**Hand-over after the visit: 3 t lever chain hoist**

The customer erects steelwork and pipe runs. His fitters want a hand hoist with a lever, a load chain and a hook at each end, to lift, pull or tension up to 3 t (29.4 kN). We plan on 6,000 a year.

What he needs:

- One person works it. The hand pulls no more than 400 N at rated load, and the lever reaches no more than 500 mm from its pivot. It must be able to turn all the way round.
- The load stays put whenever the hand lets go, and comes down under control.
- Without load, the chain can be pulled through by hand, with no pumping.
- Hook travel is at least 0.5 m. Longer lifts should later need only more chain.
- With the hooks drawn together, no more than 560 mm from saddle to saddle.
- It hangs between beams, so it may be no deeper than 225 mm along the lever's pivot.
- One person carries it up a ladder: 22 kg at most.
- His shackles need 35 mm of clear hook opening with the latch open. Both hooks must swivel.
- His inspectors gauge short-link chain of EN 818-7 form, with a pitch of three times the wire, so the chain must be of that form.
- Every hoist is proof-tested at 1.25 times the rated load without permanent set. Nothing that carries the load may break at four times.

It works outdoors in dust and splashes, and is handled with gloves.

Our works forges, presses and machines steel and cuts gears. Two limits: the deburring tumbler takes nothing longer than 400 mm, and sheet thinner than 1 mm comes out of it bent.

**Design reasoning**

**Chain first, because it sets the torque**

Four times 29.4 kN is 117.6 kN. On a single fall, 9 mm wire in grade 100 gives 2 × 63.6 mm² × 1,000 N/mm² = 127 kN, so I take 9 x 27 chain. Two falls would let me use 6.3 mm chain, but they need a wheel block above the bottom hook. That eats into the 560 mm between hooks, and there is twice the chain to pull through. One fall it is.

The sheave gets four pockets. One turn takes in 4 × 2 × 27 = 216 mm, so the load acts at 34.4 mm and the torque is 1,010 N m. A fifth pocket would run a little more smoothly, but add a quarter to that torque.

**From 1,010 N m down to one hand**

At the limits of the brief, a hand 50 mm from the end of a 500 mm lever gives 400 N × 0.45 m = 180 N m. With 5% loss, one gear pair of about 6:1 would do. With 8 and 48 teeth of module 3, though, the lever's axis lies 84 mm to one side of the sheave, and 14 kN of tooth force (1,010 N m / 72 mm) pushes one way on the sheave's bearings.

I choose two stages of 8:24, a ratio of 9. Both pairs have 48 mm centres, so the drive returns to its own axis and the shaft runs through the hollow sheave. Two idlers on opposite sides share the load and their tangential forces on the sheave cancel. Each carries 1,010 / 0.036 / 2 = 14 kN at the load gear and a third of that at the first stage, so the gears are 32 and 11 mm wide.

Eight teeth would be undercut at the usual proportions. A pressure angle of 25 degrees and a profile shift of 0.3 avoid it.

The shaft needs 112 N m, or about 125 with a tenth lost in the gears. A 430 mm lever held 50 mm from its end then takes 125 / 0.38 = 330 N.

**Holding the load without a hand on it**

A plain ratchet holds, but to lower, the load must be lifted off the pawl at every tooth. I use a screw brake instead. A hub is screwed against a shoulder of the shaft. On its boss sit a friction disc, a ratchet disc and a second friction disc, and a change gear runs on a three-start thread and clamps them. Two sprung pawls let the ratchet turn only in the lifting direction. A load that tries to run back screws the brake tighter.

This works only if the discs grip better than the thread. The discs are 76 x 42 mm, with an effective radius of 30.3 mm, and at a friction of 0.3 they give 9.1 N mm per newton of clamp. The 22 mm thread with 12 mm lead needs about 3.0, greased. The margin is three. Lifting the rated load clamps with 125 / 0.0121 = 10.3 kN, or 3.3 MPa on the lining.

For free chain, a spring of about 134 N pushes the change gear off. A cam on the shaft stops it after 30.5 degrees, which is 1 mm. The cam has a twelve-point hole, so the opening can be set in steps of 30 degrees. It stops only the opening, so the gear can still follow as the linings wear.

**Lever round the gear, not in front of it**

The lever and its back plate take 26 mm of depth. In front of the change gear they would bring the hoist to 243 mm, and even with a gear 16 mm shorter to 227 mm, over the limit. So the two shells straddle the gear's teeth and bear on a 76 mm journal on each side, the rear one through a collar. While lifting, lever and gear turn together, so nothing slides under the change pawl's thrust. A selector swings that double-ended pawl to lift, neutral or lower.

**Frame and chain path**

Two 6 mm S355 plates stand 50 mm apart on four shouldered M10 stay bolts. The sheave's 40 mm journals run in needle cages. Two grooved rollers turn the links square before they enter the pockets, a curved guard keeps them seated and a stripper peels them out. A sleeve rolls on the stay bolt beside the load chain.

The top hook hangs from an 18 mm pin straight through the plates, which saves the height of a yoke. The pin is caught between the two covers. Its bending stress is 14.7 kN × 16.5 mm / 554 mm³ = 438 MPa, so it is hardened 42CrMo4.

**How the pieces are made**

At 6,000 a year, press tools and forging dies are worth having.

- **Plates, ratchet and pawls** are blanked. Bearing seats are bored afterwards in one set-up.
- **Covers and lever shells** are drawn from 2.5 mm DC01, with inside radii of 5 mm, two thicknesses. The lever is too long for the tumbler, so both edges of its rim get a 0.4 mm chamfer on the mill. The nameplate is 1 mm thick so that it survives the tumbler.
- **Hooks, holders, hub and change gear** are forged in 42CrMo4, the sheave in 16MnCr5. Fits are machined.
- **Gears and shaft** are 16MnCr5, hobbed, carburised and ground on their journals.
- **Change pawl, cam, selector, latches and pull handle** are investment cast.
- **Handwheel** is die cast in aluminium, and the grip is moulded in rubber.

I buy the chain, needle cages, circlip, clips, nuts, washers, screws, rivets, dowels, split pin and spring pins. The castings, grip, linings and springs are outside our works' trades, so suppliers must make them to our drawings.

**Assembly**

1. Press bushes, dowels, race and stay bolts into the gear plate. Add the sleeve, the sheave with its stripper, and the guard with its rollers. Close with the brake plate.
2. Thread the chain and pin the top hook.
3. Fit load gear, circlip, shaft, idler pinions and wheels, then the gear cover. Its journal plate is welded in and bored from the cover's dowel holes, so the idler bearings line up.
4. Screw on the hub; add discs, ratchet, release spring and pawls.
5. Join brake cover and back plate with the collar and fit them as one. Screw in the change gear and bolt on the lever.
6. Set the cam, fit washer, castle nut and split pin, then the handwheel.
7. Pin the bottom hook and the pull handle to the chain, and proof-test.

**Check against the brief**

- **Hand force, 400 N:** met by calculation, about 330 N on average and 340 N at the chain's longest arm.
- **Lever, 500 mm:** met, 430 mm over the grip.
- **Lever turning all round:** met by layout. It clears the body, and the hooks while they lie flat with it. A hook swivelled square to the body reaches 67 mm from the chain's plane. With the lever close in against the brake, the grip would pass at 55 mm and strike it. So the brake cover is 16 mm deeper than the brake needs, lever, gear and handwheel stand out with it, and the grip passes at 71 mm. That leaves 4 mm, less up to 2 mm of play at the collar: enough for the lever but not for fingers behind the grip. A warning to push with an open hand there, which the modelled nameplate doesn't carry yet, would not remove this trap. The lever must be cranked outward at the grip, within the 225 mm of depth.
- **Load stays put, controlled lowering:** met by calculation while the linings are dry, with the factor of three, once a lifting stroke has closed the brake; to be tested with worn linings. Missed with the chain set free: while the release spring holds the brake open, a load hung on the hook can run the chain out, so the fitter must first set the selector to lift and tighten the chain with the lever. The spring must close the brake instead, and a button lift both pawls to free the chain, only while held and never from loaded teeth; its force has to be worked out.
- **Free chain:** to be tested. The lever's weight rests on the change gear and drags on it, and the release spring, or later the hand on the chain, must overcome that.
- **Travel, 0.5 m:** met, roughly 0.65 m by layout. The 37 links make 988 mm, and some 340 mm stays in and beside the body. More lift needs only more links.
- **Hook distance, 560 mm:** met by layout at about 505 mm; to be measured.
- **Depth, 225 mm:** met, 217 mm from the rear idler bushes to the handwheel's face.
- **Mass, 22 kg:** not yet shown. The estimate is 20 to 21 kg with this chain, and the first hoist has to be weighed with all changes in it. A longer chain uses up the reserve at 1.8 kg per metre, so the customer must be asked which lifts he will want.
- **Hook opening, 35 mm:** met, 40 mm. Both hooks swivel on headed shanks.
- **Chain form:** met, 9 x 27.
- **Proof load:** to be tested. The top pin reaches 548 MPa and the chain pin about 860 MPa; the hook's bow is estimated at 640 MPa.
- **Four times the load:** met for the chain, 127 kN. Missed at the chain's end stop: the pull handle, which takes the load if the chain is run right out, is sized for 2.5 times. Its head and pin must be made to hold four times. The link has room for no more than 12 mm, so the pin can't simply grow: its steel, the notch and the head around it have to be worked out together. The rest is to be tested, and has little in hand. If they stayed elastic, the chain pin would reach 2,750 MPa, the hook's bow 2,050 and the top pin 1,750, so all three can hold only by yielding. Even then the chain pin needs 2,750 / 1.7 = 1,620 MPa, and tempered 42CrMo4 has only some 1,200. So it is made of maraging steel X3NiCoMoTi18-9-5, aged to some 1,900 MPa, and has to be proven by breaking tests. Steel this hard can also crack slowly under load when wet, which a breaking test doesn't show, so before release pins must also hang wet at the rated load for weeks and then be broken. The pinion teeth reach an estimated 2,120 MPa at the root against 2,150, but only at the chain's mean arm of 34.4 mm. At the longest, 35.5 mm, it is 2,190: missed, even if the idlers share evenly. Both gear pairs must be made wider, for which 8 mm of depth is left.

Two weak spots stay open. The small pinions keep the body compact but run at very high flank pressure, about 2,140 MPa at rated load, where case-hardened teeth last indefinitely only up to some 1,500. The customer must say how many lifts he expects; the gears' width has to be worked out for that, and their life needs a test. And nothing is sealed: the covers keep coarse dirt out, but not standing water or the fine dust that passes the 1 mm gap round the collar, and the linings have to stay dry. At a friction of 0.1 they grip no better than the thread and could drop the load, so they must be of a grade proven to hold well above that when soaked. Work in dust and splashes, like handling with gloves, is still to be tested.

**Loads that could still drop**

Like the cranked lever, four changes called for above are not in the model that follows yet: the spring that closes the brake, with its button for the pawls; the end stop for four times the load; the wider gears; and linings proven when soaked. All four hold up its release, because a load could fall.

design.py (build123d, millimetres) builds the pieces and their assembly, and ends with product, the parts list, where each made piece names the folder of its shop programs. Its other words: bodies: what moves as one, the first standing still; joins: how the copies of a body hold; joints: a tree, each at 0 in the pose drawn; stops: copies that meet at the end of a range; couples: gears, screws, belts and cables; followers: pushed along until they touch; springs: their two ends; order: each copy with the way it comes from, and how far; show: about six seconds of the product at work; stands: false if it is held, hung or bolted down; mounted: what a wall, door or bench holds; in_place: wound, tied or threaded where it sits; carries: the load of its use; yearly: how many are made in a year; spec: the ratings, loads, sizes and flows of such a product. Part 1 of 2:

FILE: design.py
"""Lever chain hoist, 3 t on one fall: screw brake with two pawls, two-stage spur gear, four-pocket sheave.

Pieces of the body have z along the shaft, toward the handwheel; heights along it count from the chain's plane."""
import cmath
import math
from itertools import groupby

from build123d import *


RATED = 29400  # newtons

TILT, LEVER_AT, SHEAVE_AT, HANDLE_AT, BLOCK_AT = 18, -41, -38, 15, -3

# Frame
GAP, PLATE, SHEET = 25, 6, 2.5
SIDE = GAP + PLATE
PLATE_RIM = [(-71, 83, 14), (-71, -81, 14), (5, -99, 60), (71, -81, 14), (71, 85, 16), (19, 114, 26)]
STAYS, STAY_D, STAY_HOLE = [(x, y) for x in (-58, 58) for y in (-70, 70)], 14, 10.2
TOP_PIN_AT, TOP_PIN_D = (18, 88), 18
DRUM_R, DRUM_H, DRUM_TAPER, PAWL_HOUSE = 66, 41.3, 8, (58, 178, 20)
GEAR_HOUSE_R, DOWELS, DOWEL_D, DOWEL_L = 43, [(60, 0), (-60, 0)], 6, 10

# Chain and sheave: short-link hoist chain of EN 818-7 form
WIRE, PITCH, LINK_W, POCKETS = 9, 27, 30, 4
CHORDS = (PITCH + WIRE, PITCH - WIRE - 0.1)  # between the joints of a flat link, and of an upright one
HALF_POCKET = math.atan2(math.sin(math.pi / POCKETS), CHORDS[1] / CHORDS[0] + math.cos(math.pi / POCKETS))
PITCH_R = CHORDS[0] / 2 / math.sin(HALF_POCKET)
LOAD_LINKS, SLACK_LINKS, SLACK_SLANT, TWISTED = 17, 19, 2.5, 8  # a short chain; the last links of its slack end share a quarter turn
SHEAVE_D, SHEAVE_HALF, GROOVE_D, GROOVE_W, POCKET_FLARES = 84, 20, 37, 11, [(3, 50), (14, 60)]
MOUTH_D, MOUTH_W = 74, 20  # the groove opens out, and rights a link that arrives askew
JOURNAL_D, SHAFT_D, CAGE_D, RACE_D, RACE_END, CAGE_W = 40, 26, 45, 52, 34, 13
PRESS, RACE_OVER, JOURNAL_UNDER = 0.04, 0.045, 0.01  # a raceway is ground oversize, and closes to G6 as it is pressed in
SPLINE_D, FLUTE_D, FLUTE_R, FLUTES = 39.4, 8, 21.25, 8
ROLLERS_AT, ROLLER_R, ROLLER_D, ROLLER_W, ROLLER_ROOT, ROLLER_GROOVE, ROLLER_HOLE = (-52, 142), 64, 40, 34, 18, 12, 14.3
SLEEVE_D, SLEEVE_WALL, FREE_HALF = 18, 1.8, GAP - 0.3  # the sleeve rolls on the stay bolt that the load chain passes
GUARD_R, GUARD_T, GUARD_TABS, TAB_HOLE = 57, 3, (-26, 45, 116), 9
GUARD_STEPS = [(9, 10), (19, 40)]  # degrees short of the rollers and width: of the tongues in their grooves, and of the band
TAB_STEPS = [(13, GAP - 0.2), (8, SIDE - 0.2)]  # width and reach of the shoulder, and of the tab
STRIPPER_AT, STRIPPER_TAB = -123, (50, 64)

# Gears as (teeth, shift, addendum), the same pair in both stages
MODULE, PRESSURE, BACKLASH, PINION, WHEEL = 3, 25, 0.12, (8, 0.3, 0.83), (24, -0.3, 1)
LOAD_GEAR_W, WHEEL_W, WHEEL_SEAT_D, CLIP_ROOM, CLIP_DEPTH = 32, 11, 26.5, 51, 4.5
CENTRES, STAGE = MODULE * (PINION[0] + WHEEL[0]) / 2, WHEEL[0] / PINION[0]
RATIO = STAGE ** 2
IDLERS = [(0, CENTRES), (0, -CENTRES)]
IDLER_CAGE, BUSH_D, BUSH_FLANGE, BUSH_DEPTH, BUSH_L = (18, 24, 12), 30, 3, 12.2, 13.2  # needle cage K18x24x12
HUB_Z, IDLER_Z, LOAD_GEAR_Z = RACE_END + 0.5, -SIDE - BUSH_FLANGE - 0.2, -RACE_END - 0.7
SHEAVE_END = LOAD_GEAR_Z - LOAD_GEAR_W
CLIP_Z, PINION_Z, WHEEL_Z = SHEAVE_END + CLIP_DEPTH, SHEAVE_END - 0.3, SHEAVE_END - 0.8
SEAT_Z = WHEEL_Z - WHEEL_W
JOURNAL_Z = SEAT_Z - 0.2 - BUSH_FLANGE
GEAR_HOUSE_H = -JOURNAL_Z + PLATE - SIDE

# Brake
DISC_D, DISC_T, BOSS_D, HUB_FLANGE, HUB_L, NOSE_D, NOSE_L = 76, 3, 42, 7, 19.5, 28, 7
BRAKE_THREAD, THREAD_CORE, THREAD_PLAY, THREAD_TIP, LEAD, STARTS = 22, 18.8, 0.3, 1.6, 12, 3  # stub trapezoidal thread, 30 degrees
RATCHET_R, RATCHET_ROOT, RATCHET_TEETH = 48, 43.5, 20
RATCHET_Z = HUB_Z + HUB_FLANGE + DISC_T
PAWL_R, PAWL_AT, PAWL_BITE, PAWL_PIN_D, PAWL_SEAT_D = 66, 99, 36, 10, 13
PAWL_COIL, PAWL_WIRE, PAWL_LEG = 7.6, 1.2, 9
GEAR_Z, GEAR_FRONT, BRAKE_OPENS = RATCHET_Z + PLATE + DISC_T, 104.5, 30.5
CAM_Z, CAM_T, CAM_L, CAM_HEX, CAM_HUB_R, CAM_R = 98.5, 2, 10, 14.4, 12.5, 19
STOP_R, LUG_HALF, LUG_AT = 14, 20, 70  # one stop meets the cam's lug as the brake opens; closing, it has 250 degrees free for wear
GEAR_R, GEAR_ROOT, GEAR_TEETH, GEAR_SLOT, GEAR_TOOTH_W, SCREW_BOSS = 48, 43.5, 16, 11.5, 12, 7
RELEASE = dict(wire=2.5, outer=34, active_coils=2, free_length=36, fitted_length=15)
SHAFT_END, SPLIT_PIN_Z, SPLIT_PIN_AT = 124.5, 120, 60

# Handwheel
HANDWHEEL_R, VALLEY_R, LOBES, HANDWHEEL_H, CUP_R, FLOOR_T, SCREW_R = 55.5, 50.5, 8, 20.5, 43, 4, 27
RIM_Z, RIM_T = 10, 2.4

# Lever, with x along it
LEVER_L, LEVER_Z, LEVER_DEPTH, BACK_Z, BACK_DEPTH = 430, 103, 25, 77, 10  # far enough out for the grip to pass a hook swivelled square
COLLAR_BORE, COLLAR_SEAT, COLLAR_D, COLLAR_FLANGE, NECK_H = 78, 83, 87, 94, 2  # the collar's flange is caught behind a raised neck of the brake cover
LEVER_BORE, NECK_BORE, COLLAR_LEAD_IN = DISC_D + 0.4, COLLAR_D + 2, 1.5  # lever and collar turn on the change gear, clear of the neck
EDGE_BREAK = 0.4  # on both edges of the lever's trimmed rim
LEVER_HEAD = [(-82, 0, 63), (-1, 101, 22), (48, 47, 60)]
LEVER_HALF = LEVER_HEAD + [(190, 46.5, 100), (286, 30, 60), (LEVER_L - 6, 30, 13)]
BACK_HALF = LEVER_HEAD + [(155, 46.6, 18)]
FRONT_BOLTS, REAR_BOLTS, SPACER_D = [(0, 67), (0, -67)], [(128, 27), (128, -27)], 14
SPACER_L = LEVER_Z - BACK_Z - 2 * SHEET
MID_Z = (LEVER_Z + BACK_Z) / 2
SELECTOR_X, SELECTOR_D, SELECTOR_L, SELECTOR_SHAFT, SELECTOR_HEX, EMBOSS_H, SELECTOR_PIN_Z = 74.5, 28, 55, 12, 13, 1.5, 5
THROW, RIDE, LOST_MOTION, TIP_R, TIP_AT, DETENT_R, DETENT_AT = 34.2, 26, 6.5, 38, 60, 20, 10  # change pawl
PLUNGER_D, PLUNGER_HEAD, PLUNGER_L, PLUNGER_X = 8, 5.4, 53, 18.7
PLUNGER_SPRING = dict(wire=1.2, outer=11.5, active_coils=7, free_length=32, fitted_length=20)
BRACKET_L, BRACKET_W, BRACKET_H, BRACKET_T = 22, 20, 19, 2
NAMEPLATE_HALF, NAMEPLATE_T = [(96, 37.5, 4), (169, 38, 30), (222, 31.5, 4)], 1  # stiff enough to be tumbled
NAMEPLATE_RIVETS = [(x, s * y) for x, y in ((100.5, 32.5), (158, 32), (216.5, 25)) for s in (1, -1)]
NAMEPLATE_HOLES = [(166, 34.5), (166, -34.5)]
GRIP_L, GRIP_W, GRIP_T, RIB_H, HEX_FIRST, HEX_PITCH = 143, 70, 33, 1, 19, 25.5
BARB_L, BARB_W, BARB_H = 20, 30, 3

# Hooks, with y from the head's shoulder toward the saddle; rows are inner edge, outer edge, half thickness
HOOK_ROWS = [((10, 16), (-10, 16), 9.5), ((10, 26), (-10, 25), 10.5), ((8, 38), (-13, 32), 11.5), ((2, 49), (-23, 36.5), 12.5),
             ((-8, 60), (-38, 42.5), 13.5), ((-21, 70), (-54, 57), 14), ((-28, 82), (-65, 77), 14), ((-29.5, 97), (-67.5, 104), 14),
             ((-24.5, 111), (-57, 132), 14), ((-13.5, 120), (-32, 151), 13.5), ((0, 122.5), (-1, 155.5), 13.5), ((13.5, 119), (27, 144), 12.5),
             ((24, 109), (44, 122), 11), ((30, 94), (50.5, 100), 9.5), ((38, 80), (54, 84), 8), ((47, 68.5), (59.5, 75), 6.5),
             ((55, 61), (64.5, 68), 5.5), ((59.5, 58.5), (66, 63.5), 4)]
HOOK_TIP, HOOK_L = (64, 59.5), 156.3
SHANK_D, HEAD_D, HEAD_L, HEAD_FILLET, SEAT_T, SEAT_SLOPE, DRAFT = 20, 30, 11, 2, 11, 0.3, 7
LATCH_PIVOT, LATCH_AT, LATCH_L, LATCH_W, LATCH_GAP, LATCH_OPEN, EAR_T = (17.5, 28.5), 62, 53.1, 25, 21, 58.5, 5
LATCH_COIL, LATCH_WIRE = 3.5, 1
TOP_SEAT, BOTTOM_SEAT, HOLDER_HALF, HOLDER_T, FLANGE_T = 32, 34, 22.5, 23, 6
TOP_RIVETS, BOTTOM_RIVETS = [(-29.5, 30), (29.5, 30)], [(x, y) for x in (-30.5, 30.5) for y in (-1, 27)]
CHAIN_PIN_D = 11

# Pull handle, with the pin's axis on x. As the chain's stop its head lies across both side plates and holds 2.5 times the rated load
HANDLE_W, HANDLE_TOP, HANDLE_NECK, NOTCH_W, NOTCH_END, CROSS_PIN_X = 66, 10, -13, 14.5, -17, 23
HANDLE_T, HANDLE_HEAD_T = 8, 24
HANDLE_PIN_D, PIN_SEAT, PIN_HEAD_D, PIN_HEAD_H, PIN_KEY, PIN_KEY_DEPTH = 11, 14.5, 15, 6, 6, 3.5
HANDLE_HALF = [(HANDLE_W / 2, -25, 6), (58, -52, 10), (49, -66, 10)]
WINDOW_HALF = [(26, -26, 4), (49, -52.5, 4), (45, -59, 4)]


def polar(r, degrees):
    return r * math.cos(math.radians(degrees)), r * math.sin(math.radians(degrees))


def both(half, across="x"):
    """Corners on one side of an axis, and their mirror images."""
    other = [(x, -y, *r) if across == "x" else (-x, y, *r) for x, y, *r in half]
    return [*half, *(c for c in other[::-1] if c not in half)]


def outline(corners):
    """A polygon of corners (x, y) or (x, y, radius)."""
    points, edges, ends = [Vector(c[:2]) for c in corners], [], []
    for corner, before, at, after in zip(corners, points[-1:] + points, points, points[1:] + points):
        a, b, radius = (before - at).normalized(), (after - at).normalized(), sum(corner[2:])
        cut = radius / math.tan(math.radians(a.get_angle(b) / 2))
        ends.append((at + a * cut, at + b * cut))
        if radius:
            edges.append(Edge.make_tangent_arc(at + a * cut, -a, at + b * cut))
    edges += [Edge.make_line(a[1], b[0]) for a, b in zip(ends, ends[1:] + ends) if (a[1] - b[0]).length > 1e-6]
    face = Face(Wire(edges))
    return face if face.normal_at().Z > 0 else -face


def turned(profile, bore=0):
    """A round piece from its outside, as (diameter, z) or (diameter, z, corner radius) in order."""
    with BuildPart() as p:
        with BuildSketch(Plane.XZ):
            add(outline([(bore / 2, profile[0][1]), *((d / 2, *rest) for d, *rest in profile), (bore / 2, profile[-1][1])]))
        revolve(axis=Axis.Z)
    return p.part


def ring(bore, outside, length):
    return turned([(outside, 0), (outside, length)], bore)


def level(part, z):
    """The edges that lie at height z."""
    return part.edges().filter_by(lambda e: abs(e.bounding_box().min.Z - z) + abs(e.bounding_box().max.Z - z) < 0.01)


def tip_d(gear):
    count, shift, addendum = gear
    return MODULE * (count + 2 * (shift + addendum))


def teeth(gear, backlash=BACKLASH):
    """An involute spur gear with a tooth on +x."""
    count, shift, _ = gear
    pressure, pitch, tip = math.radians(PRESSURE), MODULE * count / 2, tip_d(gear) / 2
    base, root = pitch * math.cos(pressure), pitch + (shift - 1.25) * MODULE
    involute = lambda r: math.tan(a := math.acos(min(base / r, 1))) - a
    half = lambda r: math.degrees((MODULE * (math.pi / 2 + 2 * shift * math.tan(pressure)) - backlash) / (2 * pitch) + involute(pitch) - involute(r))
    foot = root + (0.5 - shift / 4) * MODULE
    flank = [(root, half(foot) + math.degrees(0.35 * MODULE / root))] + [(r, half(r)) for r in (foot + (tip - foot) * k / 5 for k in range(6))]
    with BuildSketch() as s:
        with BuildLine():
            for at in (360 * k / count for k in range(count)):
                rise, fall = (Spline([polar(r, at + way * a) for r, a in flank]) for way in (-1, 1))
                RadiusArc(rise @ 1, fall @ 1, -tip)
                RadiusArc(fall @ 0, polar(root, at + 360 / count - flank[0][1]), -root)
        make_face()
    return s.sketch


def wire_path(start, heading, toward, moves):
    """The middle line of a bent wire. A move is a length, ("turn", degrees) about the wire, or ("bend", degrees, radius, pitch)."""
    at, heading, toward, edges = Vector(start), Vector(heading), Vector(toward), []
    for move in moves:
        if not isinstance(move, tuple):
            edges.append(Edge.make_line(at, at + heading * move))
        elif move[0] == "turn":
            toward = toward.rotate(Axis((0, 0, 0), heading), move[1])
            continue
        else:
            _, angle, radius, pitch = move
            axis, steps = Axis((0, 0, 0), heading.cross(toward)), math.ceil(angle / 20)
            turns = [angle * k / steps for k in range(steps + 1)]
            points = [at + (toward - toward.rotate(axis, a)) * radius + axis.direction * (pitch * a / 360) for a in turns]
            edges.append(Edge.make_spline(points, [heading, heading.rotate(axis, angle)]))
            heading, toward = heading.rotate(axis, angle), toward.rotate(axis, angle)
        at = edges[-1] @ 1
    return Wire(edges)


def wire(d, path):
    with BuildPart() as p:
        with BuildSketch(Plane(path @ 0, z_dir=path % 0)):
            Circle(d / 2)
        sweep(path=path)
    return p.part


def torsion_spring(d, radius, path):
    """Its coils lie about z."""
    with BuildPart() as p:
        for is_coil, edges in groupby(wire_path(*path).edges(), lambda e: e.length > 2 * math.pi * radius):
            stretch, t = Wire(list(edges)), d + 0.06
            low, high = sorted((stretch @ end).Z for end in (0, 1))
            add(Pos(0, 0, low - t / 2) * ring(2 * radius - t, 2 * radius + t, high - low + t) if is_coil else wire(d, stretch))
    return p.part


def drawn(shape, height, taper, inside):
    """The outer or the inner side of a drawn cover, as a solid on a slab."""
    slope, foot = math.radians(taper), SHEET * (not inside)
    with BuildPart() as p:
        with BuildSketch(Plane.XY.offset(foot)):
            add(shape)
            if inside:
                offset(amount=-SHEET * (1 / math.cos(slope) - math.tan(slope)))
        extrude(amount=height, taper=taper)
        fillet(level(p, foot + height), 2 * SHEET + foot)
        with Locations((0, 0, foot - 10)):
            Box(300, 340, 20)
        fillet(p.faces().filter_by(Plane.XY).sort_by(Axis.Z)[1].inner_wires()[0].edges(), 3 * SHEET - foot)
    return p.part


def tray(half, depth, inset):
    """The solid that a lever shell is drawn over or into, floor down."""
    with BuildPart() as p:
        with BuildSketch(Plane.XY.offset(inset[1])):
            add(outline(both(half)))
            if sum(inset):
                offset(amount=-sum(inset))
        extrude(amount=depth - inset[1])
        fillet(level(p, inset[1]), 3 * SHEET - inset[1])
    return p.part


# ---- Frame

PAWL_PINS = [polar(PAWL_R, PAWL_AT + k) for k in (0, 180)]
PAWL_PLACES = [Rot(0, 0, PAWL_AT + k) * Pos(PAWL_R, 0) for k in (0, 180)]
SPRING_HOLES = [tuple((p * Pos(-PAWL_COIL, PAWL_LEG)).position)[:2] for p in PAWL_PLACES]
ROLLERS = [polar(ROLLER_R, a) for a in ROLLERS_AT]
TAB_HOLES = [polar(GUARD_R + GUARD_T / 2, a) for a in GUARD_TABS]
STRIPPER_SLOT = [(*tuple(Vector(c).rotate(Axis.Z, STRIPPER_AT))[:2], 1) for c in both([(STRIPPER_TAB[0] - 0.6, PLATE / 2 + 0.2), (STRIPPER_TAB[1] + 0.6, PLATE / 2 + 0.2)])]


def side_plate(holes):
    with BuildPart() as p:
        with BuildSketch():
            add(outline(PLATE_RIM))
            for d, places in [(RACE_D, [(0, 0)]), (TOP_PIN_D, [TOP_PIN_AT]), (STAY_HOLE, STAYS), (TAB_HOLE, TAB_HOLES), (ROLLER_HOLE, ROLLERS), *holes]:
                with Locations(places):
                    Circle(d / 2, mode=Mode.SUBTRACT)
            add(outline(STRIPPER_SLOT), mode=Mode.SUBTRACT)
        extrude(amount=PLATE)
    return p.part


def make_brake_plate():
    return side_plate([(PAWL_SEAT_D, PAWL_PINS), (2, SPRING_HOLES)])


def make_gear_plate():
    return side_plate([(BUSH_D, IDLERS), (DOWEL_D, DOWELS)])


def stay_end(seat):
    return [(STAY_D, GAP), (seat, GAP), (seat, SIDE - 2), (9, SIDE - 1.5), (9, SIDE), (10, SIDE), (10, SIDE + 15), (8.4, SIDE + 16)]  # M10


STAY = [(d, -z) for d, z in stay_end(STAY_HOLE + 0.1)[::-1]] + stay_end(STAY_HOLE - 0.1)  # knurled where it is pressed into the gear plate


def make_stay_bolt():
    return turned(STAY)


def make_stay_sleeve():
    return ring(SLEEVE_D - 2 * SLEEVE_WALL, SLEEVE_D, 2 * FREE_HALF)


ROLLER_END = [(ROLLER_ROOT, ROLLER_GROOVE / 2), (ROLLER_D - 6, ROLLER_GROOVE / 2), (ROLLER_D, ROLLER_GROOVE / 2 + 3), (ROLLER_D, ROLLER_W / 2), (ROLLER_ROOT, ROLLER_W / 2),
              (ROLLER_ROOT, FREE_HALF), (ROLLER_HOLE - 0.3, FREE_HALF), (ROLLER_HOLE - 0.3, SIDE - 1), (ROLLER_HOLE - 1.3, SIDE - 0.5)]


def make_guide_roller():
    """Flat links run on its rims, upright ones in its groove."""
    return turned([(d, -z) for d, z in ROLLER_END[::-1]] + ROLLER_END)


RACE = [(58, SHEAVE_HALF + 0.3), (58, GAP), (RACE_D + PRESS, GAP), (RACE_D + PRESS, RACE_END - 1), (RACE_D - 0.6, RACE_END)]
RACE_BORE, BUSH_BORE = CAGE_D + RACE_OVER, IDLER_CAGE[1] + RACE_OVER


def make_race():
    return turned(RACE, RACE_BORE)


BUSH = [(BUSH_D + 4, 0), (BUSH_D + 4, BUSH_FLANGE), (BUSH_D + PRESS, BUSH_FLANGE), (BUSH_D + PRESS, BUSH_L - 1), (BUSH_D - 0.6, BUSH_L)]


def make_idler_bush():
    """A closed raceway for an idler's rollers; its flange takes the end thrust."""
    with BuildPart() as p:
        add(turned(BUSH))
        Cylinder(BUSH_BORE / 2, 2 * BUSH_DEPTH, mode=Mode.SUBTRACT)
    return p.part


def brake_cover_side(inside):
    with BuildSketch() as s:
        Circle(DRUM_R)
        RectangleRounded(*PAWL_HOUSE)
        fillet(s.vertices().filter_by(lambda v: abs(math.hypot(v.X, v.Y) - DRUM_R) < 0.01 and abs(v.Y) > 1), 12)
    with BuildPart() as p:
        add(drawn(s.sketch, DRUM_H, DRUM_TAPER, inside))
        with Locations((0, 0, DRUM_H + SHEET * (not inside) + NECK_H / 2)):
            Cone(COLLAR_FLANGE / 2 + 6 - 0.6 * inside, COLLAR_FLANGE / 2 + 2 - 0.6 * inside, NECK_H)
    return p.part


def gear_cover_side(inside):
    with BuildSketch() as s:
        SlotCenterToCenter(2 * CENTRES, 2 * GEAR_HOUSE_R, rotation=90)
    return drawn(s.sketch, GEAR_HOUSE_H, 1, inside)


def cover(side, rim, holes):
    with BuildPart() as p:
        add(side(False))
        add(side(True), mode=Mode.SUBTRACT)
        with BuildSketch(Plane.XY.offset(-1)):
            add(outline(rim))
            for d, places in holes:
                with Locations(places):
                    Circle(d / 2, mode=Mode.SUBTRACT)
        extrude(amount=2 * GEAR_HOUSE_H, mode=Mode.INTERSECT)
    return p.part


BRAKE_COVER_HOLES = [(STAY_HOLE, STAYS), (NECK_BORE, [(0, 0)])]


def make_brake_cover():
    return cover(brake_cover_side, PLATE_RIM, BRAKE_COVER_HOLES)


GEAR_COVER_RIM = [(-x, y, r) for x, y, r in PLATE_RIM]
GEAR_COVER_HOLES = [(11, STAYS), (BUSH_D + 0.6, IDLERS), (DOWEL_D + 0.03, DOWELS)]


def make_gear_cover():
    return cover(gear_cover_side, GEAR_COVER_RIM, GEAR_COVER_HOLES)


JOURNAL_RIM = both([(-24, CENTRES + 24, 22), (24, CENTRES + 24, 22)])


def make_journal_plate():
    with BuildPart() as p:
        extrude(outline(JOURNAL_RIM), PLATE)
        with Locations(IDLERS):
            Hole(BUSH_D / 2)
    return p.part


def make_guard():
    with BuildPart() as p:
        bands = [(ROLLERS_AT[0] + short, ROLLERS_AT[1] - ROLLERS_AT[0] - 2 * short, width) for short, width in GUARD_STEPS]
        steps = [(math.degrees(length / (GUARD_R + GUARD_T / 2)), 2 * reach) for length, reach in TAB_STEPS]
        for start, arc, width in bands + [(a - arc / 2, arc, width) for a in GUARD_TABS for arc, width in steps]:
            with BuildSketch(Plane.XZ.rotated((0, 0, start))):
                with Locations((GUARD_R + GUARD_T / 2, 0)):
                    Rectangle(GUARD_T, width)
            revolve(axis=Axis.Z, revolution_arc=arc)
    return p.part


STRIPPER_RIM = both([(GROOVE_D / 2 + 2, 4.5, 3), (SHEAVE_D / 2 + 2, 4.5, 1.5), (SHEAVE_D / 2 + 2, GAP - 0.2, 3), (STRIPPER_TAB[0], GAP - 0.2),
                     (STRIPPER_TAB[0], SIDE - 0.2, 2), (STRIPPER_TAB[1], SIDE - 0.2, 2), (STRIPPER_TAB[1], GAP - 0.2), (70, GAP - 0.2, 3)])


def make_stripper():
    with BuildPart() as p:
        extrude(outline(STRIPPER_RIM), PLATE)
    return p.part


# ---- Sheave and gears

CLIP_D, CLIP_GROOVE, CLIP_T = 38, 36, 1.75  # DIN 471
SHEAVE_JOURNAL, IDLER_JOURNAL = JOURNAL_D - JOURNAL_UNDER, IDLER_CAGE[0] - JOURNAL_UNDER
SHEAVE_FLANGE = [(GROOVE_D, GROOVE_W / 2), (MOUTH_D, GROOVE_W / 2), (SHEAVE_D, MOUTH_W / 2), (SHEAVE_D, SHEAVE_HALF), (SHEAVE_JOURNAL, SHEAVE_HALF)]
SHEAVE = [(CLIP_D - 1, SHEAVE_END), (CLIP_D, SHEAVE_END + 0.5), (CLIP_D, CLIP_Z - CLIP_T - 0.1), (CLIP_GROOVE, CLIP_Z - CLIP_T - 0.1),
          (CLIP_GROOVE, CLIP_Z), (SPLINE_D, CLIP_Z), (SPLINE_D, LOAD_GEAR_Z), (SHEAVE_JOURNAL, LOAD_GEAR_Z),
          *((d, -z) for d, z in SHEAVE_FLANGE[::-1]), *SHEAVE_FLANGE, (SHEAVE_JOURNAL, HUB_Z - 0.8), (JOURNAL_D - 1, HUB_Z - 0.3)]


def pockets():
    """The beds of the flat links; their ends are steep where the link bears, and flare above, so that it can swing in and out."""
    floor, length, height = PITCH_R * math.cos(HALF_POCKET) - WIRE / 2 - 0.2, CHORDS[0] + 4.9, 0
    with BuildPart() as p:
        for rise, flare in [(0, 0), *POCKET_FLARES]:
            height, length = height + rise, length + 2 * rise * math.tan(math.radians(flare))
            with BuildSketch(Plane.YZ.offset(floor + height)):
                SlotOverall(length, LINK_W + 1 + height / 4)
        loft(ruled=True)
    return [p.part.rotate(Axis.Z, 360 * (k + 0.5) / POCKETS) for k in range(POCKETS)]


def make_sheave():
    with BuildPart() as p:
        add(turned(SHEAVE, SHAFT_D))
        add(pockets(), mode=Mode.SUBTRACT)
        with BuildSketch(Plane.XY.offset(LOAD_GEAR_Z)):
            with PolarLocations(FLUTE_R, FLUTES):
                Circle(FLUTE_D / 2)
        extrude(amount=-LOAD_GEAR_W, mode=Mode.SUBTRACT)
    return p.part


def load_gear_bore():
    with BuildSketch() as s:
        Circle(SPLINE_D / 2 + 0.04)
        with PolarLocations(FLUTE_R, FLUTES):
            Circle(FLUTE_D / 2 - 0.04, mode=Mode.SUBTRACT)
    return s.sketch


def make_load_gear():
    with BuildPart() as p:
        with BuildSketch():
            add(teeth(WHEEL))
            add(load_gear_bore(), mode=Mode.SUBTRACT)
        extrude(amount=LOAD_GEAR_W)
        Cylinder(CLIP_ROOM / 2, 2 * CLIP_DEPTH, mode=Mode.SUBTRACT)
    return p.part


IDLER_BLANK = [(IDLER_CAGE[0] - 0.6, SEAT_Z - IDLER_CAGE[2]), (IDLER_JOURNAL, SEAT_Z - IDLER_CAGE[2] + 0.5), (IDLER_JOURNAL, SEAT_Z),
               (WHEEL_SEAT_D, SEAT_Z), (WHEEL_SEAT_D, WHEEL_Z), (tip_d(PINION), WHEEL_Z), (tip_d(PINION), IDLER_Z),
               (IDLER_JOURNAL, IDLER_Z), (IDLER_JOURNAL, IDLER_Z + IDLER_CAGE[2] - 0.5), (IDLER_CAGE[0] - 0.6, IDLER_Z + IDLER_CAGE[2])]


def make_idler_pinion():
    """Its teeth run on, turned down, as the spline for the wheel."""
    with BuildPart() as p:
        add(turned(IDLER_BLANK))
        with BuildSketch(Plane.XY.offset(IDLER_Z)):
            Circle(tip_d(PINION))
            add(teeth(PINION), mode=Mode.SUBTRACT)
        extrude(amount=SEAT_Z - IDLER_Z, mode=Mode.SUBTRACT)
    return p.part


def wheel_bore():
    with BuildSketch() as s:
        add(teeth(PINION, BACKLASH / 3))
        Circle(WHEEL_SEAT_D / 2, mode=Mode.INTERSECT)
    return s.sketch.scale(1.006)


def make_idler_wheel():
    """Three teeth to each of the spline's: it is in time whichever way it goes on."""
    with BuildPart() as p:
        with BuildSketch():
            add(teeth(WHEEL))
            add(wheel_bore(), mode=Mode.SUBTRACT)
        extrude(amount=WHEEL_W)
    return p.part


NECK_D, RUN_OUT, RELIEF_D, RELIEF_R, THREAD_Z, SHAFT_JOURNAL, GREASE_D, GREASE_Z = 18, 20, 18.5, 1.5, HUB_Z + 6, SHAFT_D - 0.06, 23, (-16, 4)
SHAFT_BACK = [(tip_d(PINION), SEAT_Z - 1), (tip_d(PINION), PINION_Z), (NECK_D, PINION_Z), (NECK_D, PINION_Z + RUN_OUT), (SHAFT_JOURNAL, PINION_Z + RUN_OUT),
              (SHAFT_JOURNAL, GREASE_Z[0]), *((GREASE_D, z) for z in GREASE_Z), (SHAFT_JOURNAL, GREASE_Z[1]),
              (SHAFT_JOURNAL, HUB_Z), (RELIEF_D, HUB_Z, RELIEF_R), (RELIEF_D, HUB_Z + 3)]
SHAFT_FRONT = [SHAFT_BACK[-1], (RELIEF_D, THREAD_Z, RELIEF_R), (BRAKE_THREAD, THREAD_Z), (BRAKE_THREAD, CAM_Z - 1.5), (RELIEF_D, CAM_Z), (16.5, CAM_Z), (16.5, CAM_Z + CAM_L - 0.5),
               (11.7, CAM_Z + CAM_L - 0.5), (11.7, CAM_Z + CAM_L + 2), (14, CAM_Z + CAM_L + 2), (14, SHAFT_END - 1), (12, SHAFT_END)]  # M14 x 1.5


def brake_grooves(start, end, nut):
    """The grooves of the brake thread between two heights of the shaft, turn by turn."""
    root, depth, pitch = (BRAKE_THREAD + THREAD_PLAY if nut else THREAD_CORE) / 2, 2, LEAD / STARTS
    with BuildPart() as p:
        with BuildLine() as helix:
            Helix(LEAD, LEAD, root)
        with BuildSketch(Plane.XZ):
            add(outline(both([(root, THREAD_TIP / 2), (root - depth if nut else root + depth, THREAD_TIP / 2 + depth * math.tan(math.radians(15)))])))
        sweep(path=helix.line, is_frenet=True)
    return [Pos(0, 0, pitch * (k + nut / 2)) * p.part for k in range(int(start / pitch) - STARTS - 1, int(end / pitch) + 1)]


def make_pinion_shaft():
    with BuildPart() as p:
        add(turned(SHAFT_FRONT))
        for groove in brake_grooves(THREAD_Z, CAM_Z, False):
            add(groove, mode=Mode.SUBTRACT)
        add(turned(SHAFT_BACK))
        with BuildSketch(Plane.XY.offset(PINION_Z)):
            Circle(tip_d(PINION))
            add(teeth(PINION), rotation=TILT + RATIO * (SHEAVE_AT - TILT), mode=Mode.SUBTRACT)
        extrude(amount=SHAFT_BACK[0][1] - PINION_Z, mode=Mode.SUBTRACT)
        with BuildSketch(Plane.XY.offset(CAM_Z)):
            Circle(BRAKE_THREAD)
            RegularPolygon(CAM_HEX / 2, 6, major_radius=False, mode=Mode.SUBTRACT)
        extrude(amount=CAM_L, mode=Mode.SUBTRACT)
        with Locations(Pos(0, 0, SPLIT_PIN_Z) * Rot(0, 0, SPLIT_PIN_AT) * Rot(0, 90, 0)):
            Hole(1.6)
        with Locations((0, 0, SHAFT_END)):
            Cone(0, 1.5, 2.6, align=(Align.CENTER, Align.CENTER, Align.MAX), mode=Mode.SUBTRACT)
    return p.part


# ---- Brake

HUB_END, NUT_BORE, HUB_RECESS = HUB_Z + HUB_L, THREAD_CORE + THREAD_PLAY, RELIEF_D + 2 * RELIEF_R
HUB = [(DISC_D, HUB_Z), (DISC_D, HUB_Z + HUB_FLANGE), (BOSS_D - 0.4, HUB_Z + HUB_FLANGE), (BOSS_D - 0.4, HUB_END - 0.5), (BOSS_D - 1.4, HUB_END),
       (NOSE_D, HUB_END), (NOSE_D, HUB_END + NOSE_L - 1), (NOSE_D - 2, HUB_END + NOSE_L)]


def make_brake_hub():
    with BuildPart() as p:
        add(turned(HUB, NUT_BORE))
        for groove in brake_grooves(HUB_Z, HUB_END + NOSE_L, True):
            add(groove, mode=Mode.SUBTRACT)
        with Locations((0, 0, HUB_Z)):
            Cylinder(HUB_RECESS / 2, 2 * RELIEF_R, mode=Mode.SUBTRACT)
    return p.part


def make_friction_disc():
    return ring(BOSS_D, DISC_D, DISC_T)


RATCHET_RIM = [c for a in (360 * k / RATCHET_TEETH for k in range(RATCHET_TEETH)) for c in ((*polar(RATCHET_R, a - 2), 1), (*polar(RATCHET_R, a), 0.5), (*polar(RATCHET_ROOT, a), 0.6))]


def make_ratchet():
    with BuildPart() as p:
        extrude(outline(RATCHET_RIM), PLATE)
        Hole(BOSS_D / 2)
    return p.part


def pawl_corner(r, degrees, radius):
    """A corner of the pawl, given about the ratchet's axis."""
    x, y = polar(r, degrees - PAWL_BITE)
    return x - PAWL_R, y, radius


PAWL_RIM = [(11.5, 11.5, 11), (-11.5, 11.5, 11), (-11.5, -14, 20), pawl_corner(RATCHET_ROOT + 0.15, 0.2, 0.8), pawl_corner(RATCHET_R + 5, 0.2, 3), (11.5, -8, 11)]


def make_pawl():
    with BuildPart() as p:
        extrude(outline(PAWL_RIM), PLATE)
        Hole(PAWL_PIN_D / 2)
    return p.part


PAWL_CLIP_Z, PAWL_JOURNAL = RATCHET_Z + PLATE + 0.4, PAWL_PIN_D - 0.3
PAWL_PIN = [(16, GAP - 2.5), (16, GAP), (PAWL_SEAT_D, GAP), (PAWL_SEAT_D, SIDE), (19, SIDE), (19, SIDE + 2.5),  # riveted through the plate against a collar
            (PAWL_SEAT_D - 0.4, SIDE + 2.5), (PAWL_SEAT_D - 0.4, RATCHET_Z - 0.1), (PAWL_JOURNAL, RATCHET_Z - 0.1), (PAWL_JOURNAL, PAWL_CLIP_Z),
            (8, PAWL_CLIP_Z), (8, PAWL_CLIP_Z + 1.05), (PAWL_JOURNAL, PAWL_CLIP_Z + 1.05), (PAWL_JOURNAL, PAWL_CLIP_Z + 3.2)]


def make_pawl_pin():
    return turned(PAWL_PIN)


PAWL_SPRING = ((-PAWL_COIL, PAWL_LEG, GAP), (0, 0, 1), (0, -1, 0),
               [7.3, ("bend", 90, 2, 0), PAWL_LEG - 2, ("turn", 90), ("bend", 5 * 360 - 6, PAWL_COIL, 1.8), 22, ("turn", 90), ("bend", 90, 2, 0), 4.2])


def make_pawl_spring():
    return torsion_spring(PAWL_WIRE, PAWL_COIL, PAWL_SPRING)


def coil(spring):
    return ring(spring["outer"] - 2 * spring["wire"], spring["outer"], spring["fitted_length"])


def make_release_spring():
    return coil(RELEASE)


SPRING_SEAT, RECESS_Z, RECESS_R = HUB_END + RELEASE["fitted_length"], CAM_Z - 2.2, 33
TEETH_Z = (MID_Z - GEAR_TOOTH_W / 2 - 0.5, MID_Z + GEAR_TOOTH_W / 2 + 0.5)
CHANGE_GEAR = [(DISC_D, GEAR_Z), (DISC_D, TEETH_Z[0]), (DISC_D + 7, TEETH_Z[0]), (DISC_D + 8.3, MID_Z), (DISC_D + 7, TEETH_Z[1]), (DISC_D, TEETH_Z[1]), (DISC_D, GEAR_FRONT)]
GEAR_RECESS = [(BOSS_D + 1, GEAR_Z), (BOSS_D + 1, GEAR_Z + 4.5), (RELEASE["outer"] + 1, GEAR_Z + 4.5), (RELEASE["outer"] + 1, SPRING_SEAT)]
NUT_CHAMFER = 1.8  # 45 degrees, past the thread's root at both mouths, so that no start ends in a feather edge
GEAR_BORE = [(NUT_BORE + 2 * NUT_CHAMFER, SPRING_SEAT), (NUT_BORE, SPRING_SEAT + NUT_CHAMFER), (NUT_BORE, RECESS_Z - NUT_CHAMFER), (NUT_BORE + 2 * (NUT_CHAMFER + 1), RECESS_Z + 1)]
SCREWS = [polar(SCREW_R, a) for a in (0, 120, 240)]


def change_gear_body(profile):
    """Teeth for the change pawl, and the recess for the stop cam: its lug passes inside the screw bosses, and meets the stop on one of them."""
    with BuildPart() as p:
        add(turned(profile))
        with BuildSketch(Plane.XY.offset(MID_Z)):
            Circle(GEAR_R)
            with PolarLocations(GEAR_ROOT + 5, GEAR_TEETH, LEVER_AT):
                RectangleRounded(10, GEAR_SLOT, 1, mode=Mode.SUBTRACT)
        extrude(amount=GEAR_TOOTH_W / 2, both=True, taper=5)
        with BuildSketch(Plane.XY.offset(RECESS_Z)):
            Circle(RECESS_R)
            with PolarLocations(SCREW_R + 5, len(SCREWS)):
                SlotCenterToCenter(10, 2 * SCREW_BOSS, mode=Mode.SUBTRACT)
            add(outline(both([(*polar(STOP_R, LUG_HALF), 1.5), polar(RECESS_R + 5, LUG_HALF)])), mode=Mode.SUBTRACT)
        extrude(amount=12, taper=-5, mode=Mode.SUBTRACT)
    return p.part


def make_change_gear():
    with BuildPart() as p:
        add(change_gear_body(CHANGE_GEAR))
        add(turned(GEAR_RECESS + GEAR_BORE), mode=Mode.SUBTRACT)
        with Locations((0, 0, GEAR_FRONT)), Locations(SCREWS):
            Hole(3, 11)  # M6
            Hole(2.5, 15)
        for groove in brake_grooves(SPRING_SEAT, RECESS_Z, True):
            add(groove, mode=Mode.SUBTRACT)
    return p.part


def stop_cam_casting():
    with BuildPart() as p:
        with BuildSketch() as s:
            add(outline(both([(0, 0), polar(2 * CAM_R, LUG_HALF)])))
            Circle(CAM_R, mode=Mode.INTERSECT)
            Circle(CAM_HUB_R)
            fillet(s.vertices().filter_by(lambda v: 0 < v.X < CAM_HUB_R), 1)
        extrude(amount=CAM_L)
        with Locations((0, 0, CAM_L - CAM_T / 2)):
            Cylinder(CAM_R, CAM_T)
    return p.part


def stop_cam_bore():
    """Twelve points, so that the brake's opening is set in steps of 30 degrees."""
    with BuildSketch() as s:
        for turn in (0, 30):
            RegularPolygon(CAM_HEX / 2 + 0.06, 6, major_radius=False, rotation=turn - LUG_AT)
    return s.sketch


def make_stop_cam():
    with BuildPart() as p:
        add(stop_cam_casting())
        extrude(stop_cam_bore(), CAM_L, mode=Mode.SUBTRACT)
    return p.part


def lobed_rim(inset):
    with BuildPart() as p:
        with BuildSketch(Plane.XY.offset(RIM_Z)):
            add(outline([c for k in range(LOBES) for c in (
                (*polar(HANDWHEEL_R + 2.5 - inset, 360 * k / LOBES), 12 - inset), (*polar(VALLEY_R - 1 - inset, 360 * (k + 0.5) / LOBES), 45))]))
        extrude(amount=HANDWHEEL_H - RIM_Z - 1.5 * inset, taper=2)
        fillet(level(p, HANDWHEEL_H - 1.5 * inset), 2.5 - 0.8 * inset)
    return p.part


def make_handwheel():
    with BuildPart() as p:
        add(lobed_rim(0))
        add(lobed_rim(RIM_T), mode=Mode.SUBTRACT)
        add(turned([(DISC_D - 2, 0), (2 * CUP_R - 3, 3.5), (2 * CUP_R + 3, HANDWHEEL_H - 2)]))
        with BuildSketch(Plane.XZ):
            add(outline([(0, -1), (20.2, -1), (20.5, FLOOR_T), (CUP_R - 5, FLOOR_T, 3), (CUP_R, HANDWHEEL_H + 0.5), (0, HANDWHEEL_H + 0.5)]))
        revolve(axis=Axis.Z, mode=Mode.SUBTRACT)
        with Locations(SCREWS):
            Hole(3.3)
    return p.part


# ---- Lever

def lever_side(inside):
    """Floor down: the outer or the inner side of the lever, with the boss that carries the selector."""
    with BuildPart() as p:
        add(tray(LEVER_HALF, LEVER_DEPTH + inside, (0, SHEET * inside)))
        with Locations((SELECTOR_X, 0, SHEET * inside - EMBOSS_H / 2)):
            Cone(SELECTOR_D / 2 + 0.5 - 0.7 * inside, SELECTOR_D / 2 + 3 - 0.7 * inside, EMBOSS_H)
    return p.part


def make_lever():
    with BuildPart() as p:
        add(lever_side(False))
        add(lever_side(True), mode=Mode.SUBTRACT)
        chamfer(level(p, LEVER_DEPTH), EDGE_BREAK)
        for d, places in LEVER_HOLES:
            with Locations(places):
                Hole(d / 2)
    return p.part


SELECTOR_HOLE = (SELECTOR_SHAFT + 0.2, [(SELECTOR_X, 0)])
LEVER_HOLES = [(LEVER_BORE, [(0, 0)]), SELECTOR_HOLE, (9, FRONT_BOLTS), (3.2, NAMEPLATE_RIVETS)]
BACK_HOLES = [(COLLAR_SEAT, [(0, 0)]), SELECTOR_HOLE, (9, REAR_BOLTS)]


def back_plate_side(inside):
    return tray(BACK_HALF, BACK_DEPTH + inside, (SHEET + 0.9, SHEET * inside))


def make_back_plate():
    with BuildPart() as p:
        add(back_plate_side(False))
        add(back_plate_side(True), mode=Mode.SUBTRACT)
        for d, places in BACK_HOLES:
            with Locations(places):
                Hole(d / 2)
    return p.part


COLLAR_Z = SIDE + DRUM_H + NECK_H - 0.2
COLLAR = [(COLLAR_FLANGE, COLLAR_Z - SHEET), (COLLAR_FLANGE, COLLAR_Z), (COLLAR_D, COLLAR_Z), (COLLAR_D, BACK_Z),
          (COLLAR_SEAT, BACK_Z), (COLLAR_SEAT, BACK_Z + SHEET), (COLLAR_SEAT + 3, BACK_Z + SHEET), (COLLAR_SEAT + 3, BACK_Z + SHEET + 1.2)]
COLLAR_MOUTH = [(LEVER_BORE, BACK_Z), (COLLAR_BORE, BACK_Z + COLLAR_LEAD_IN)]


def collar_body(profile):
    with BuildPart() as p:
        add(turned(profile, LEVER_BORE))
        add(turned([*COLLAR_MOUTH, (COLLAR_BORE, profile[-1][1])]), mode=Mode.SUBTRACT)
    return p.part


def make_lever_collar():
    """It passes out through the brake cover and is rolled over in the back plate; its bore is the lever's rear bearing on the change gear."""
    return collar_body(COLLAR)


def make_spacer():
    return ring(8, SPACER_D, SPACER_L)  # M8


SELECTOR_Z, SELECTOR_H = LEVER_Z + EMBOSS_H + 0.3, 16
PADDLE_L, PADDLE_W, PADDLE_Z = 38, 13.5, 11
PADDLE_X = SELECTOR_L - PADDLE_L / 2


def selector_body():
    with BuildPart() as p:
        Cylinder(SELECTOR_D / 2, SELECTOR_H, align=(Align.CENTER, Align.CENTER, Align.MIN))
        fillet(level(p, SELECTOR_H), 1.5)
        with BuildPart():
            with Locations((PADDLE_X, 0, PADDLE_Z)):
                paddle = Box(PADDLE_L, PADDLE_W, SELECTOR_H)
            fillet(paddle.edges(), 6)
        with BuildSketch(Plane.YZ.offset(10)):
            with Locations((0, 9)):
                RectangleRounded(10, 9, 3)
        extrude(amount=15)
    return p.part


def make_selector():
    with BuildPart() as p:
        add(selector_body())
        with Locations(Rot(180, 0, 0)):
            Hole(SELECTOR_SHAFT / 2, 10.5)
        with Locations(Pos(0, 0, SELECTOR_PIN_Z) * Rot(90, 0, 0)):
            Hole(2)
    return p.part


PAWL_HUB = (BACK_Z + SHEET + 0.5, LEVER_Z + EMBOSS_H - SHEET - 0.5)
SELECTOR_BLANK = [(SELECTOR_SHAFT - 0.05, BACK_Z), (SELECTOR_SHAFT - 0.05, PAWL_HUB[0]), (16, PAWL_HUB[0]), (16, PAWL_HUB[1]),
                  (SELECTOR_SHAFT - 0.05, PAWL_HUB[1]), (SELECTOR_SHAFT - 0.05, SELECTOR_Z + 9.5), (SELECTOR_SHAFT - 1, SELECTOR_Z + 10)]


def make_selector_shaft():
    with BuildPart() as p:
        add(turned(SELECTOR_BLANK))
        with BuildSketch():
            RegularPolygon(SELECTOR_HEX / 2, 6, major_radius=False)
        extrude(amount=2 * LEVER_Z, mode=Mode.INTERSECT)
        with Locations(Pos(0, 0, SELECTOR_Z + SELECTOR_PIN_Z) * Rot(90, 0, 0)):
            Hole(2)
    return p.part


def make_change_pawl():
    """Two tips toward the gear; behind, a notch for neutral between two corners that the plunger's cone tips over."""
    corner = (DETENT_R, DETENT_R * math.tan(math.radians(DETENT_AT)), 1)
    with BuildPart() as p:
        with BuildSketch(Plane.XY.offset(MID_Z)):
            add(outline(both([(-13, 0, 20), (-12, 18, 20), (*polar(TIP_R + 0.8, 180 - TIP_AT), 0.8), (-9, 30, 2), (4, 17, 10), (9, 8.5, 4), corner, (DETENT_R - 2.4, 0, 1)])))
        extrude(amount=5, both=True)
        with BuildSketch(Plane.XY.offset(PAWL_HUB[0])):
            Circle(11)
        extrude(amount=PAWL_HUB[1] - PAWL_HUB[0])
        with BuildSketch():
            RegularPolygon(SELECTOR_HEX / 2 + 0.08, 6, major_radius=False)
        extrude(amount=2 * LEVER_Z, mode=Mode.SUBTRACT)
    return p.part


PLUNGER = [(1.5, 0), (17.5, 2.9), (17.5, PLUNGER_HEAD), (PLUNGER_D, PLUNGER_HEAD), (PLUNGER_D, PLUNGER_L - 1), (PLUNGER_D - 1, PLUNGER_L)]


def make_plunger():
    return turned(PLUNGER)


def make_plunger_spring():
    return coil(PLUNGER_SPRING)


BRACKET_AXIS = LEVER_Z - SHEET - MID_Z


def make_plunger_bracket():
    with BuildPart() as p:
        with BuildSketch(Plane.XZ):
            for inset, mode in ((0, Mode.ADD), (BRACKET_T, Mode.SUBTRACT)):
                half, radius = BRACKET_L / 2 - inset, 1.5 * BRACKET_T - inset
                add(outline(both([(half, BRACKET_H), (half, inset, radius)], "y")), mode=mode)
        extrude(amount=BRACKET_W / 2, both=True)
        with Locations(Pos(0, 0, BRACKET_AXIS) * Rot(0, 90, 0)):
            Hole(PLUNGER_D / 2 + 0.25)
    return p.part


def make_nameplate():
    with BuildPart() as p:
        extrude(outline(both(NAMEPLATE_HALF)), NAMEPLATE_T)
        with Locations(NAMEPLATE_RIVETS + NAMEPLATE_HOLES):
            Hole(1.6)
    return p.part


def grip_room():
    """Along x from the mouth; 1 tight on the lever all round, with a barb that drops in behind the lever's end wall."""
    half, high = LEVER_HALF[-1][1] - 1, LEVER_DEPTH / 2 - 1
    with BuildPart() as p:
        with BuildSketch(Plane.YZ):
            add(outline(both([(half, -high, 0.5), (half, high, 6.5)], "y")))
        extrude(amount=GRIP_L - 6)
        with BuildSketch(Plane.XZ), Locations((GRIP_L - 6.5 - SHEET, -high)):
            add(outline([(-BARB_L, 0), (-5, BARB_H, 2), (0, BARB_H, 0.5), (0, 0)]))
        extrude(amount=BARB_W / 2, both=True, mode=Mode.SUBTRACT)
    return p.part

def grip_body():
    with BuildPart() as p:
        with BuildSketch(Plane.YZ):
            RectangleRounded(GRIP_W + 2 * RIB_H, GRIP_T + 2 * RIB_H, 8 + RIB_H)
        extrude(amount=GRIP_L - 4)
        with BuildSketch():  # ribs: a row of hexagons, tied to each other and over the edges
            with Locations([(HEX_FIRST + k * HEX_PITCH, 0) for k in range(5)]):
                RegularPolygon(11.5, 6, major_radius=False, rotation=30)
                Rectangle(5, 2 * GRIP_W)
                Rectangle(HEX_PITCH + 1, 5)
                RegularPolygon(6.5, 6, major_radius=False, rotation=30, mode=Mode.SUBTRACT)
        extrude(amount=GRIP_T, both=True, mode=Mode.INTERSECT)
        with BuildSketch(Plane.YZ):
            RectangleRounded(GRIP_W, GRIP_T, 8)
        extrude(amount=GRIP_L - 4)
        for start, length, proud, radius in ((0, 7, 2.5, 2), (GRIP_L - 10, 10, 2, 4)):  # beads at mouth and end
            with BuildPart() as bead:
                with BuildSketch(Plane.YZ.offset(start)):
                    RectangleRounded(GRIP_W + 2 * proud, GRIP_T + 2 * proud, 8 + proud)
                extrude(amount=length)
                fillet(bead.edges().filter_by(Plane.YZ), radius)
    return p.part


def make_grip():
    with BuildPart() as p:
        add(grip_body())
        add(grip_room(), mode=Mode.SUBTRACT)
    return p.part


# ---- Hooks and pull handle

HOOK_SHANK = [(HEAD_D - 2, -HEAD_L), (HEAD_D, -HEAD_L + 1), (HEAD_D, -SEAT_SLOPE * (HEAD_D - SHANK_D) / 2), (SHANK_D, 0, HEAD_FILLET), (SHANK_D, SEAT_T + 3)]
HOOK_COLLAR = [(23, SEAT_T + 3), (27, SEAT_T + 4.5), (27, SEAT_T + 7.5), (23, SEAT_T + 10), (16, SEAT_T + 11)]


def hook_forging(shank):
    with BuildPart() as p:
        sections = []
        for inner, outer, thick in HOOK_ROWS:  # a pear section, thick on the inside, with draft from the parting
            a, b, up = Vector(inner), Vector(outer), Vector(0, 0, thick)
            sides = [Edge.make_spline([a + (b - a) * u + up * (w * way) for u, w in ((0, 0), (0.08, 0.6), (0.34, 1), (0.68, 0.88), (0.93, 0.5), (1, 0))]) for way in (1, -1)]
            sections.append(Wire(sides))
        add(Solid.make_loft([*sections, Vertex(*HOOK_TIP, 0)]))
        add(turned(shank + HOOK_COLLAR).rotate(Axis.X, -90))
        with BuildSketch():  # the ear for the latch
            add(outline([(0, 20), (17, 21.5, 4), (25.5, 29, 5), (-7, 59)]))
        extrude(amount=EAR_T / 2, both=True, taper=DRAFT)
    return p.part


def make_hook():
    with BuildPart() as p:
        add(hook_forging(HOOK_SHANK))
        with Locations(LATCH_PIVOT):
            Hole(2.1)
    return p.part


def socket(seat):
    """The room for a hook's head and shank."""
    cone = [(d, seat - SEAT_SLOPE * (d - SHANK_D) / 2, radius) for d, radius in ((HEAD_D + 2, 0), (SHANK_D + 1.5, 1.5))]
    return turned([(2, seat - HEAD_L - 5), (HEAD_D + 2, seat - HEAD_L - 0.5), *cone, (SHANK_D + 1.5, seat + SEAT_T + 5)]).rotate(Axis.X, -90)


def link_beds():
    """The room for the chain's last two links."""
    with BuildPart() as p:
        for half, end, depth in ((LINK_W / 2 + 1.5, 16.5, WIRE / 2 + 1), (WIRE / 2 + 4.5, -9, LINK_W / 2 + 1)):
            extrude(outline(both([(half + 7, -40), (half, end, half - 1)], "y")), depth, taper=DRAFT)
    return p.part


def flange(rivets, radius):
    with BuildPart() as p:
        (x0, y0), (x1, y1) = rivets[0], rivets[-1]
        with BuildSketch():
            with Locations((0, (y0 + y1) / 2)):
                RectangleRounded(x1 - x0 + 2 * radius, y1 - y0 + 2 * radius, radius - 0.5)
        extrude(amount=FLANGE_T, taper=DRAFT)
        fillet(level(p, FLANGE_T), 1.5)
    return p.part


def top_holder_forging():
    with BuildPart() as p:
        extrude(outline(both([(HOLDER_HALF, -HOLDER_HALF, 22), (HOLDER_HALF, TOP_SEAT + SEAT_T, 5)], "y")), HOLDER_T + 1, taper=DRAFT)
        with BuildSketch(Plane.XZ):
            add(outline(both([(HOLDER_HALF + 6, 0), (14, HOLDER_T, 3)], "y")))
        extrude(amount=50, both=True, mode=Mode.INTERSECT)
        add(flange(TOP_RIVETS, 10.5))
        add(socket(TOP_SEAT), mode=Mode.SUBTRACT)
    return p.part


def bottom_holder_forging():
    with BuildPart() as p:
        extrude(outline(both([(HOLDER_HALF, -22, 12), (HOLDER_HALF, 17, 9)], "y")), HOLDER_T, taper=DRAFT)
        fillet(level(p, HOLDER_T), 4)
        with BuildSketch():
            add(outline([(0, 5), (HOLDER_HALF - 0.5, 5), (HOLDER_HALF - 0.5, BOTTOM_SEAT + SEAT_T - 4.5, 5), (0, BOTTOM_SEAT + SEAT_T + 4.5)]))
        revolve(axis=Axis((0, 0, 0), (0, -1, 0)), revolution_arc=180)
        add(flange(BOTTOM_RIVETS, 11.5))
        add([socket(BOTTOM_SEAT), link_beds()], mode=Mode.SUBTRACT)
    return p.part


def holder(forging, pin_d, rivets):
    with BuildPart() as p:
        add(forging)
        Hole(pin_d / 2)
        with Locations(rivets):
            Hole(3.1)
    return p.part


def make_top_holder():
    return holder(top_holder_forging(), TOP_PIN_D, TOP_RIVETS)


def make_bottom_holder():
    return holder(bottom_holder_forging(), CHAIN_PIN_D, BOTTOM_RIVETS)


TOP_PIN = [(TOP_PIN_D - 2, -SIDE + 0.2), (TOP_PIN_D - 0.2, -SIDE + 1), (TOP_PIN_D - 0.2, SIDE - 1), (TOP_PIN_D - 2, SIDE - 0.2)]


def make_top_pin():
    return turned(TOP_PIN)


CHAIN_PIN_HEX = 15
CHAIN_PIN = [(8.4, -HOLDER_T - 14), (10, -HOLDER_T - 13), (10, 3 - HOLDER_T), (9, 3 - HOLDER_T), (9, 5 - HOLDER_T), (CHAIN_PIN_D - 0.2, 6 - HOLDER_T),
             (CHAIN_PIN_D - 0.2, HOLDER_T), (18, HOLDER_T), (18, HOLDER_T + 5), (14.5, HOLDER_T + 6)]  # M10


def make_chain_pin():
    with BuildPart() as p:
        add(turned(CHAIN_PIN))
        with BuildSketch():
            RegularPolygon(CHAIN_PIN_HEX / 2, 6, major_radius=False)
        extrude(amount=2 * HOLDER_T, both=True, mode=Mode.INTERSECT)
    return p.part
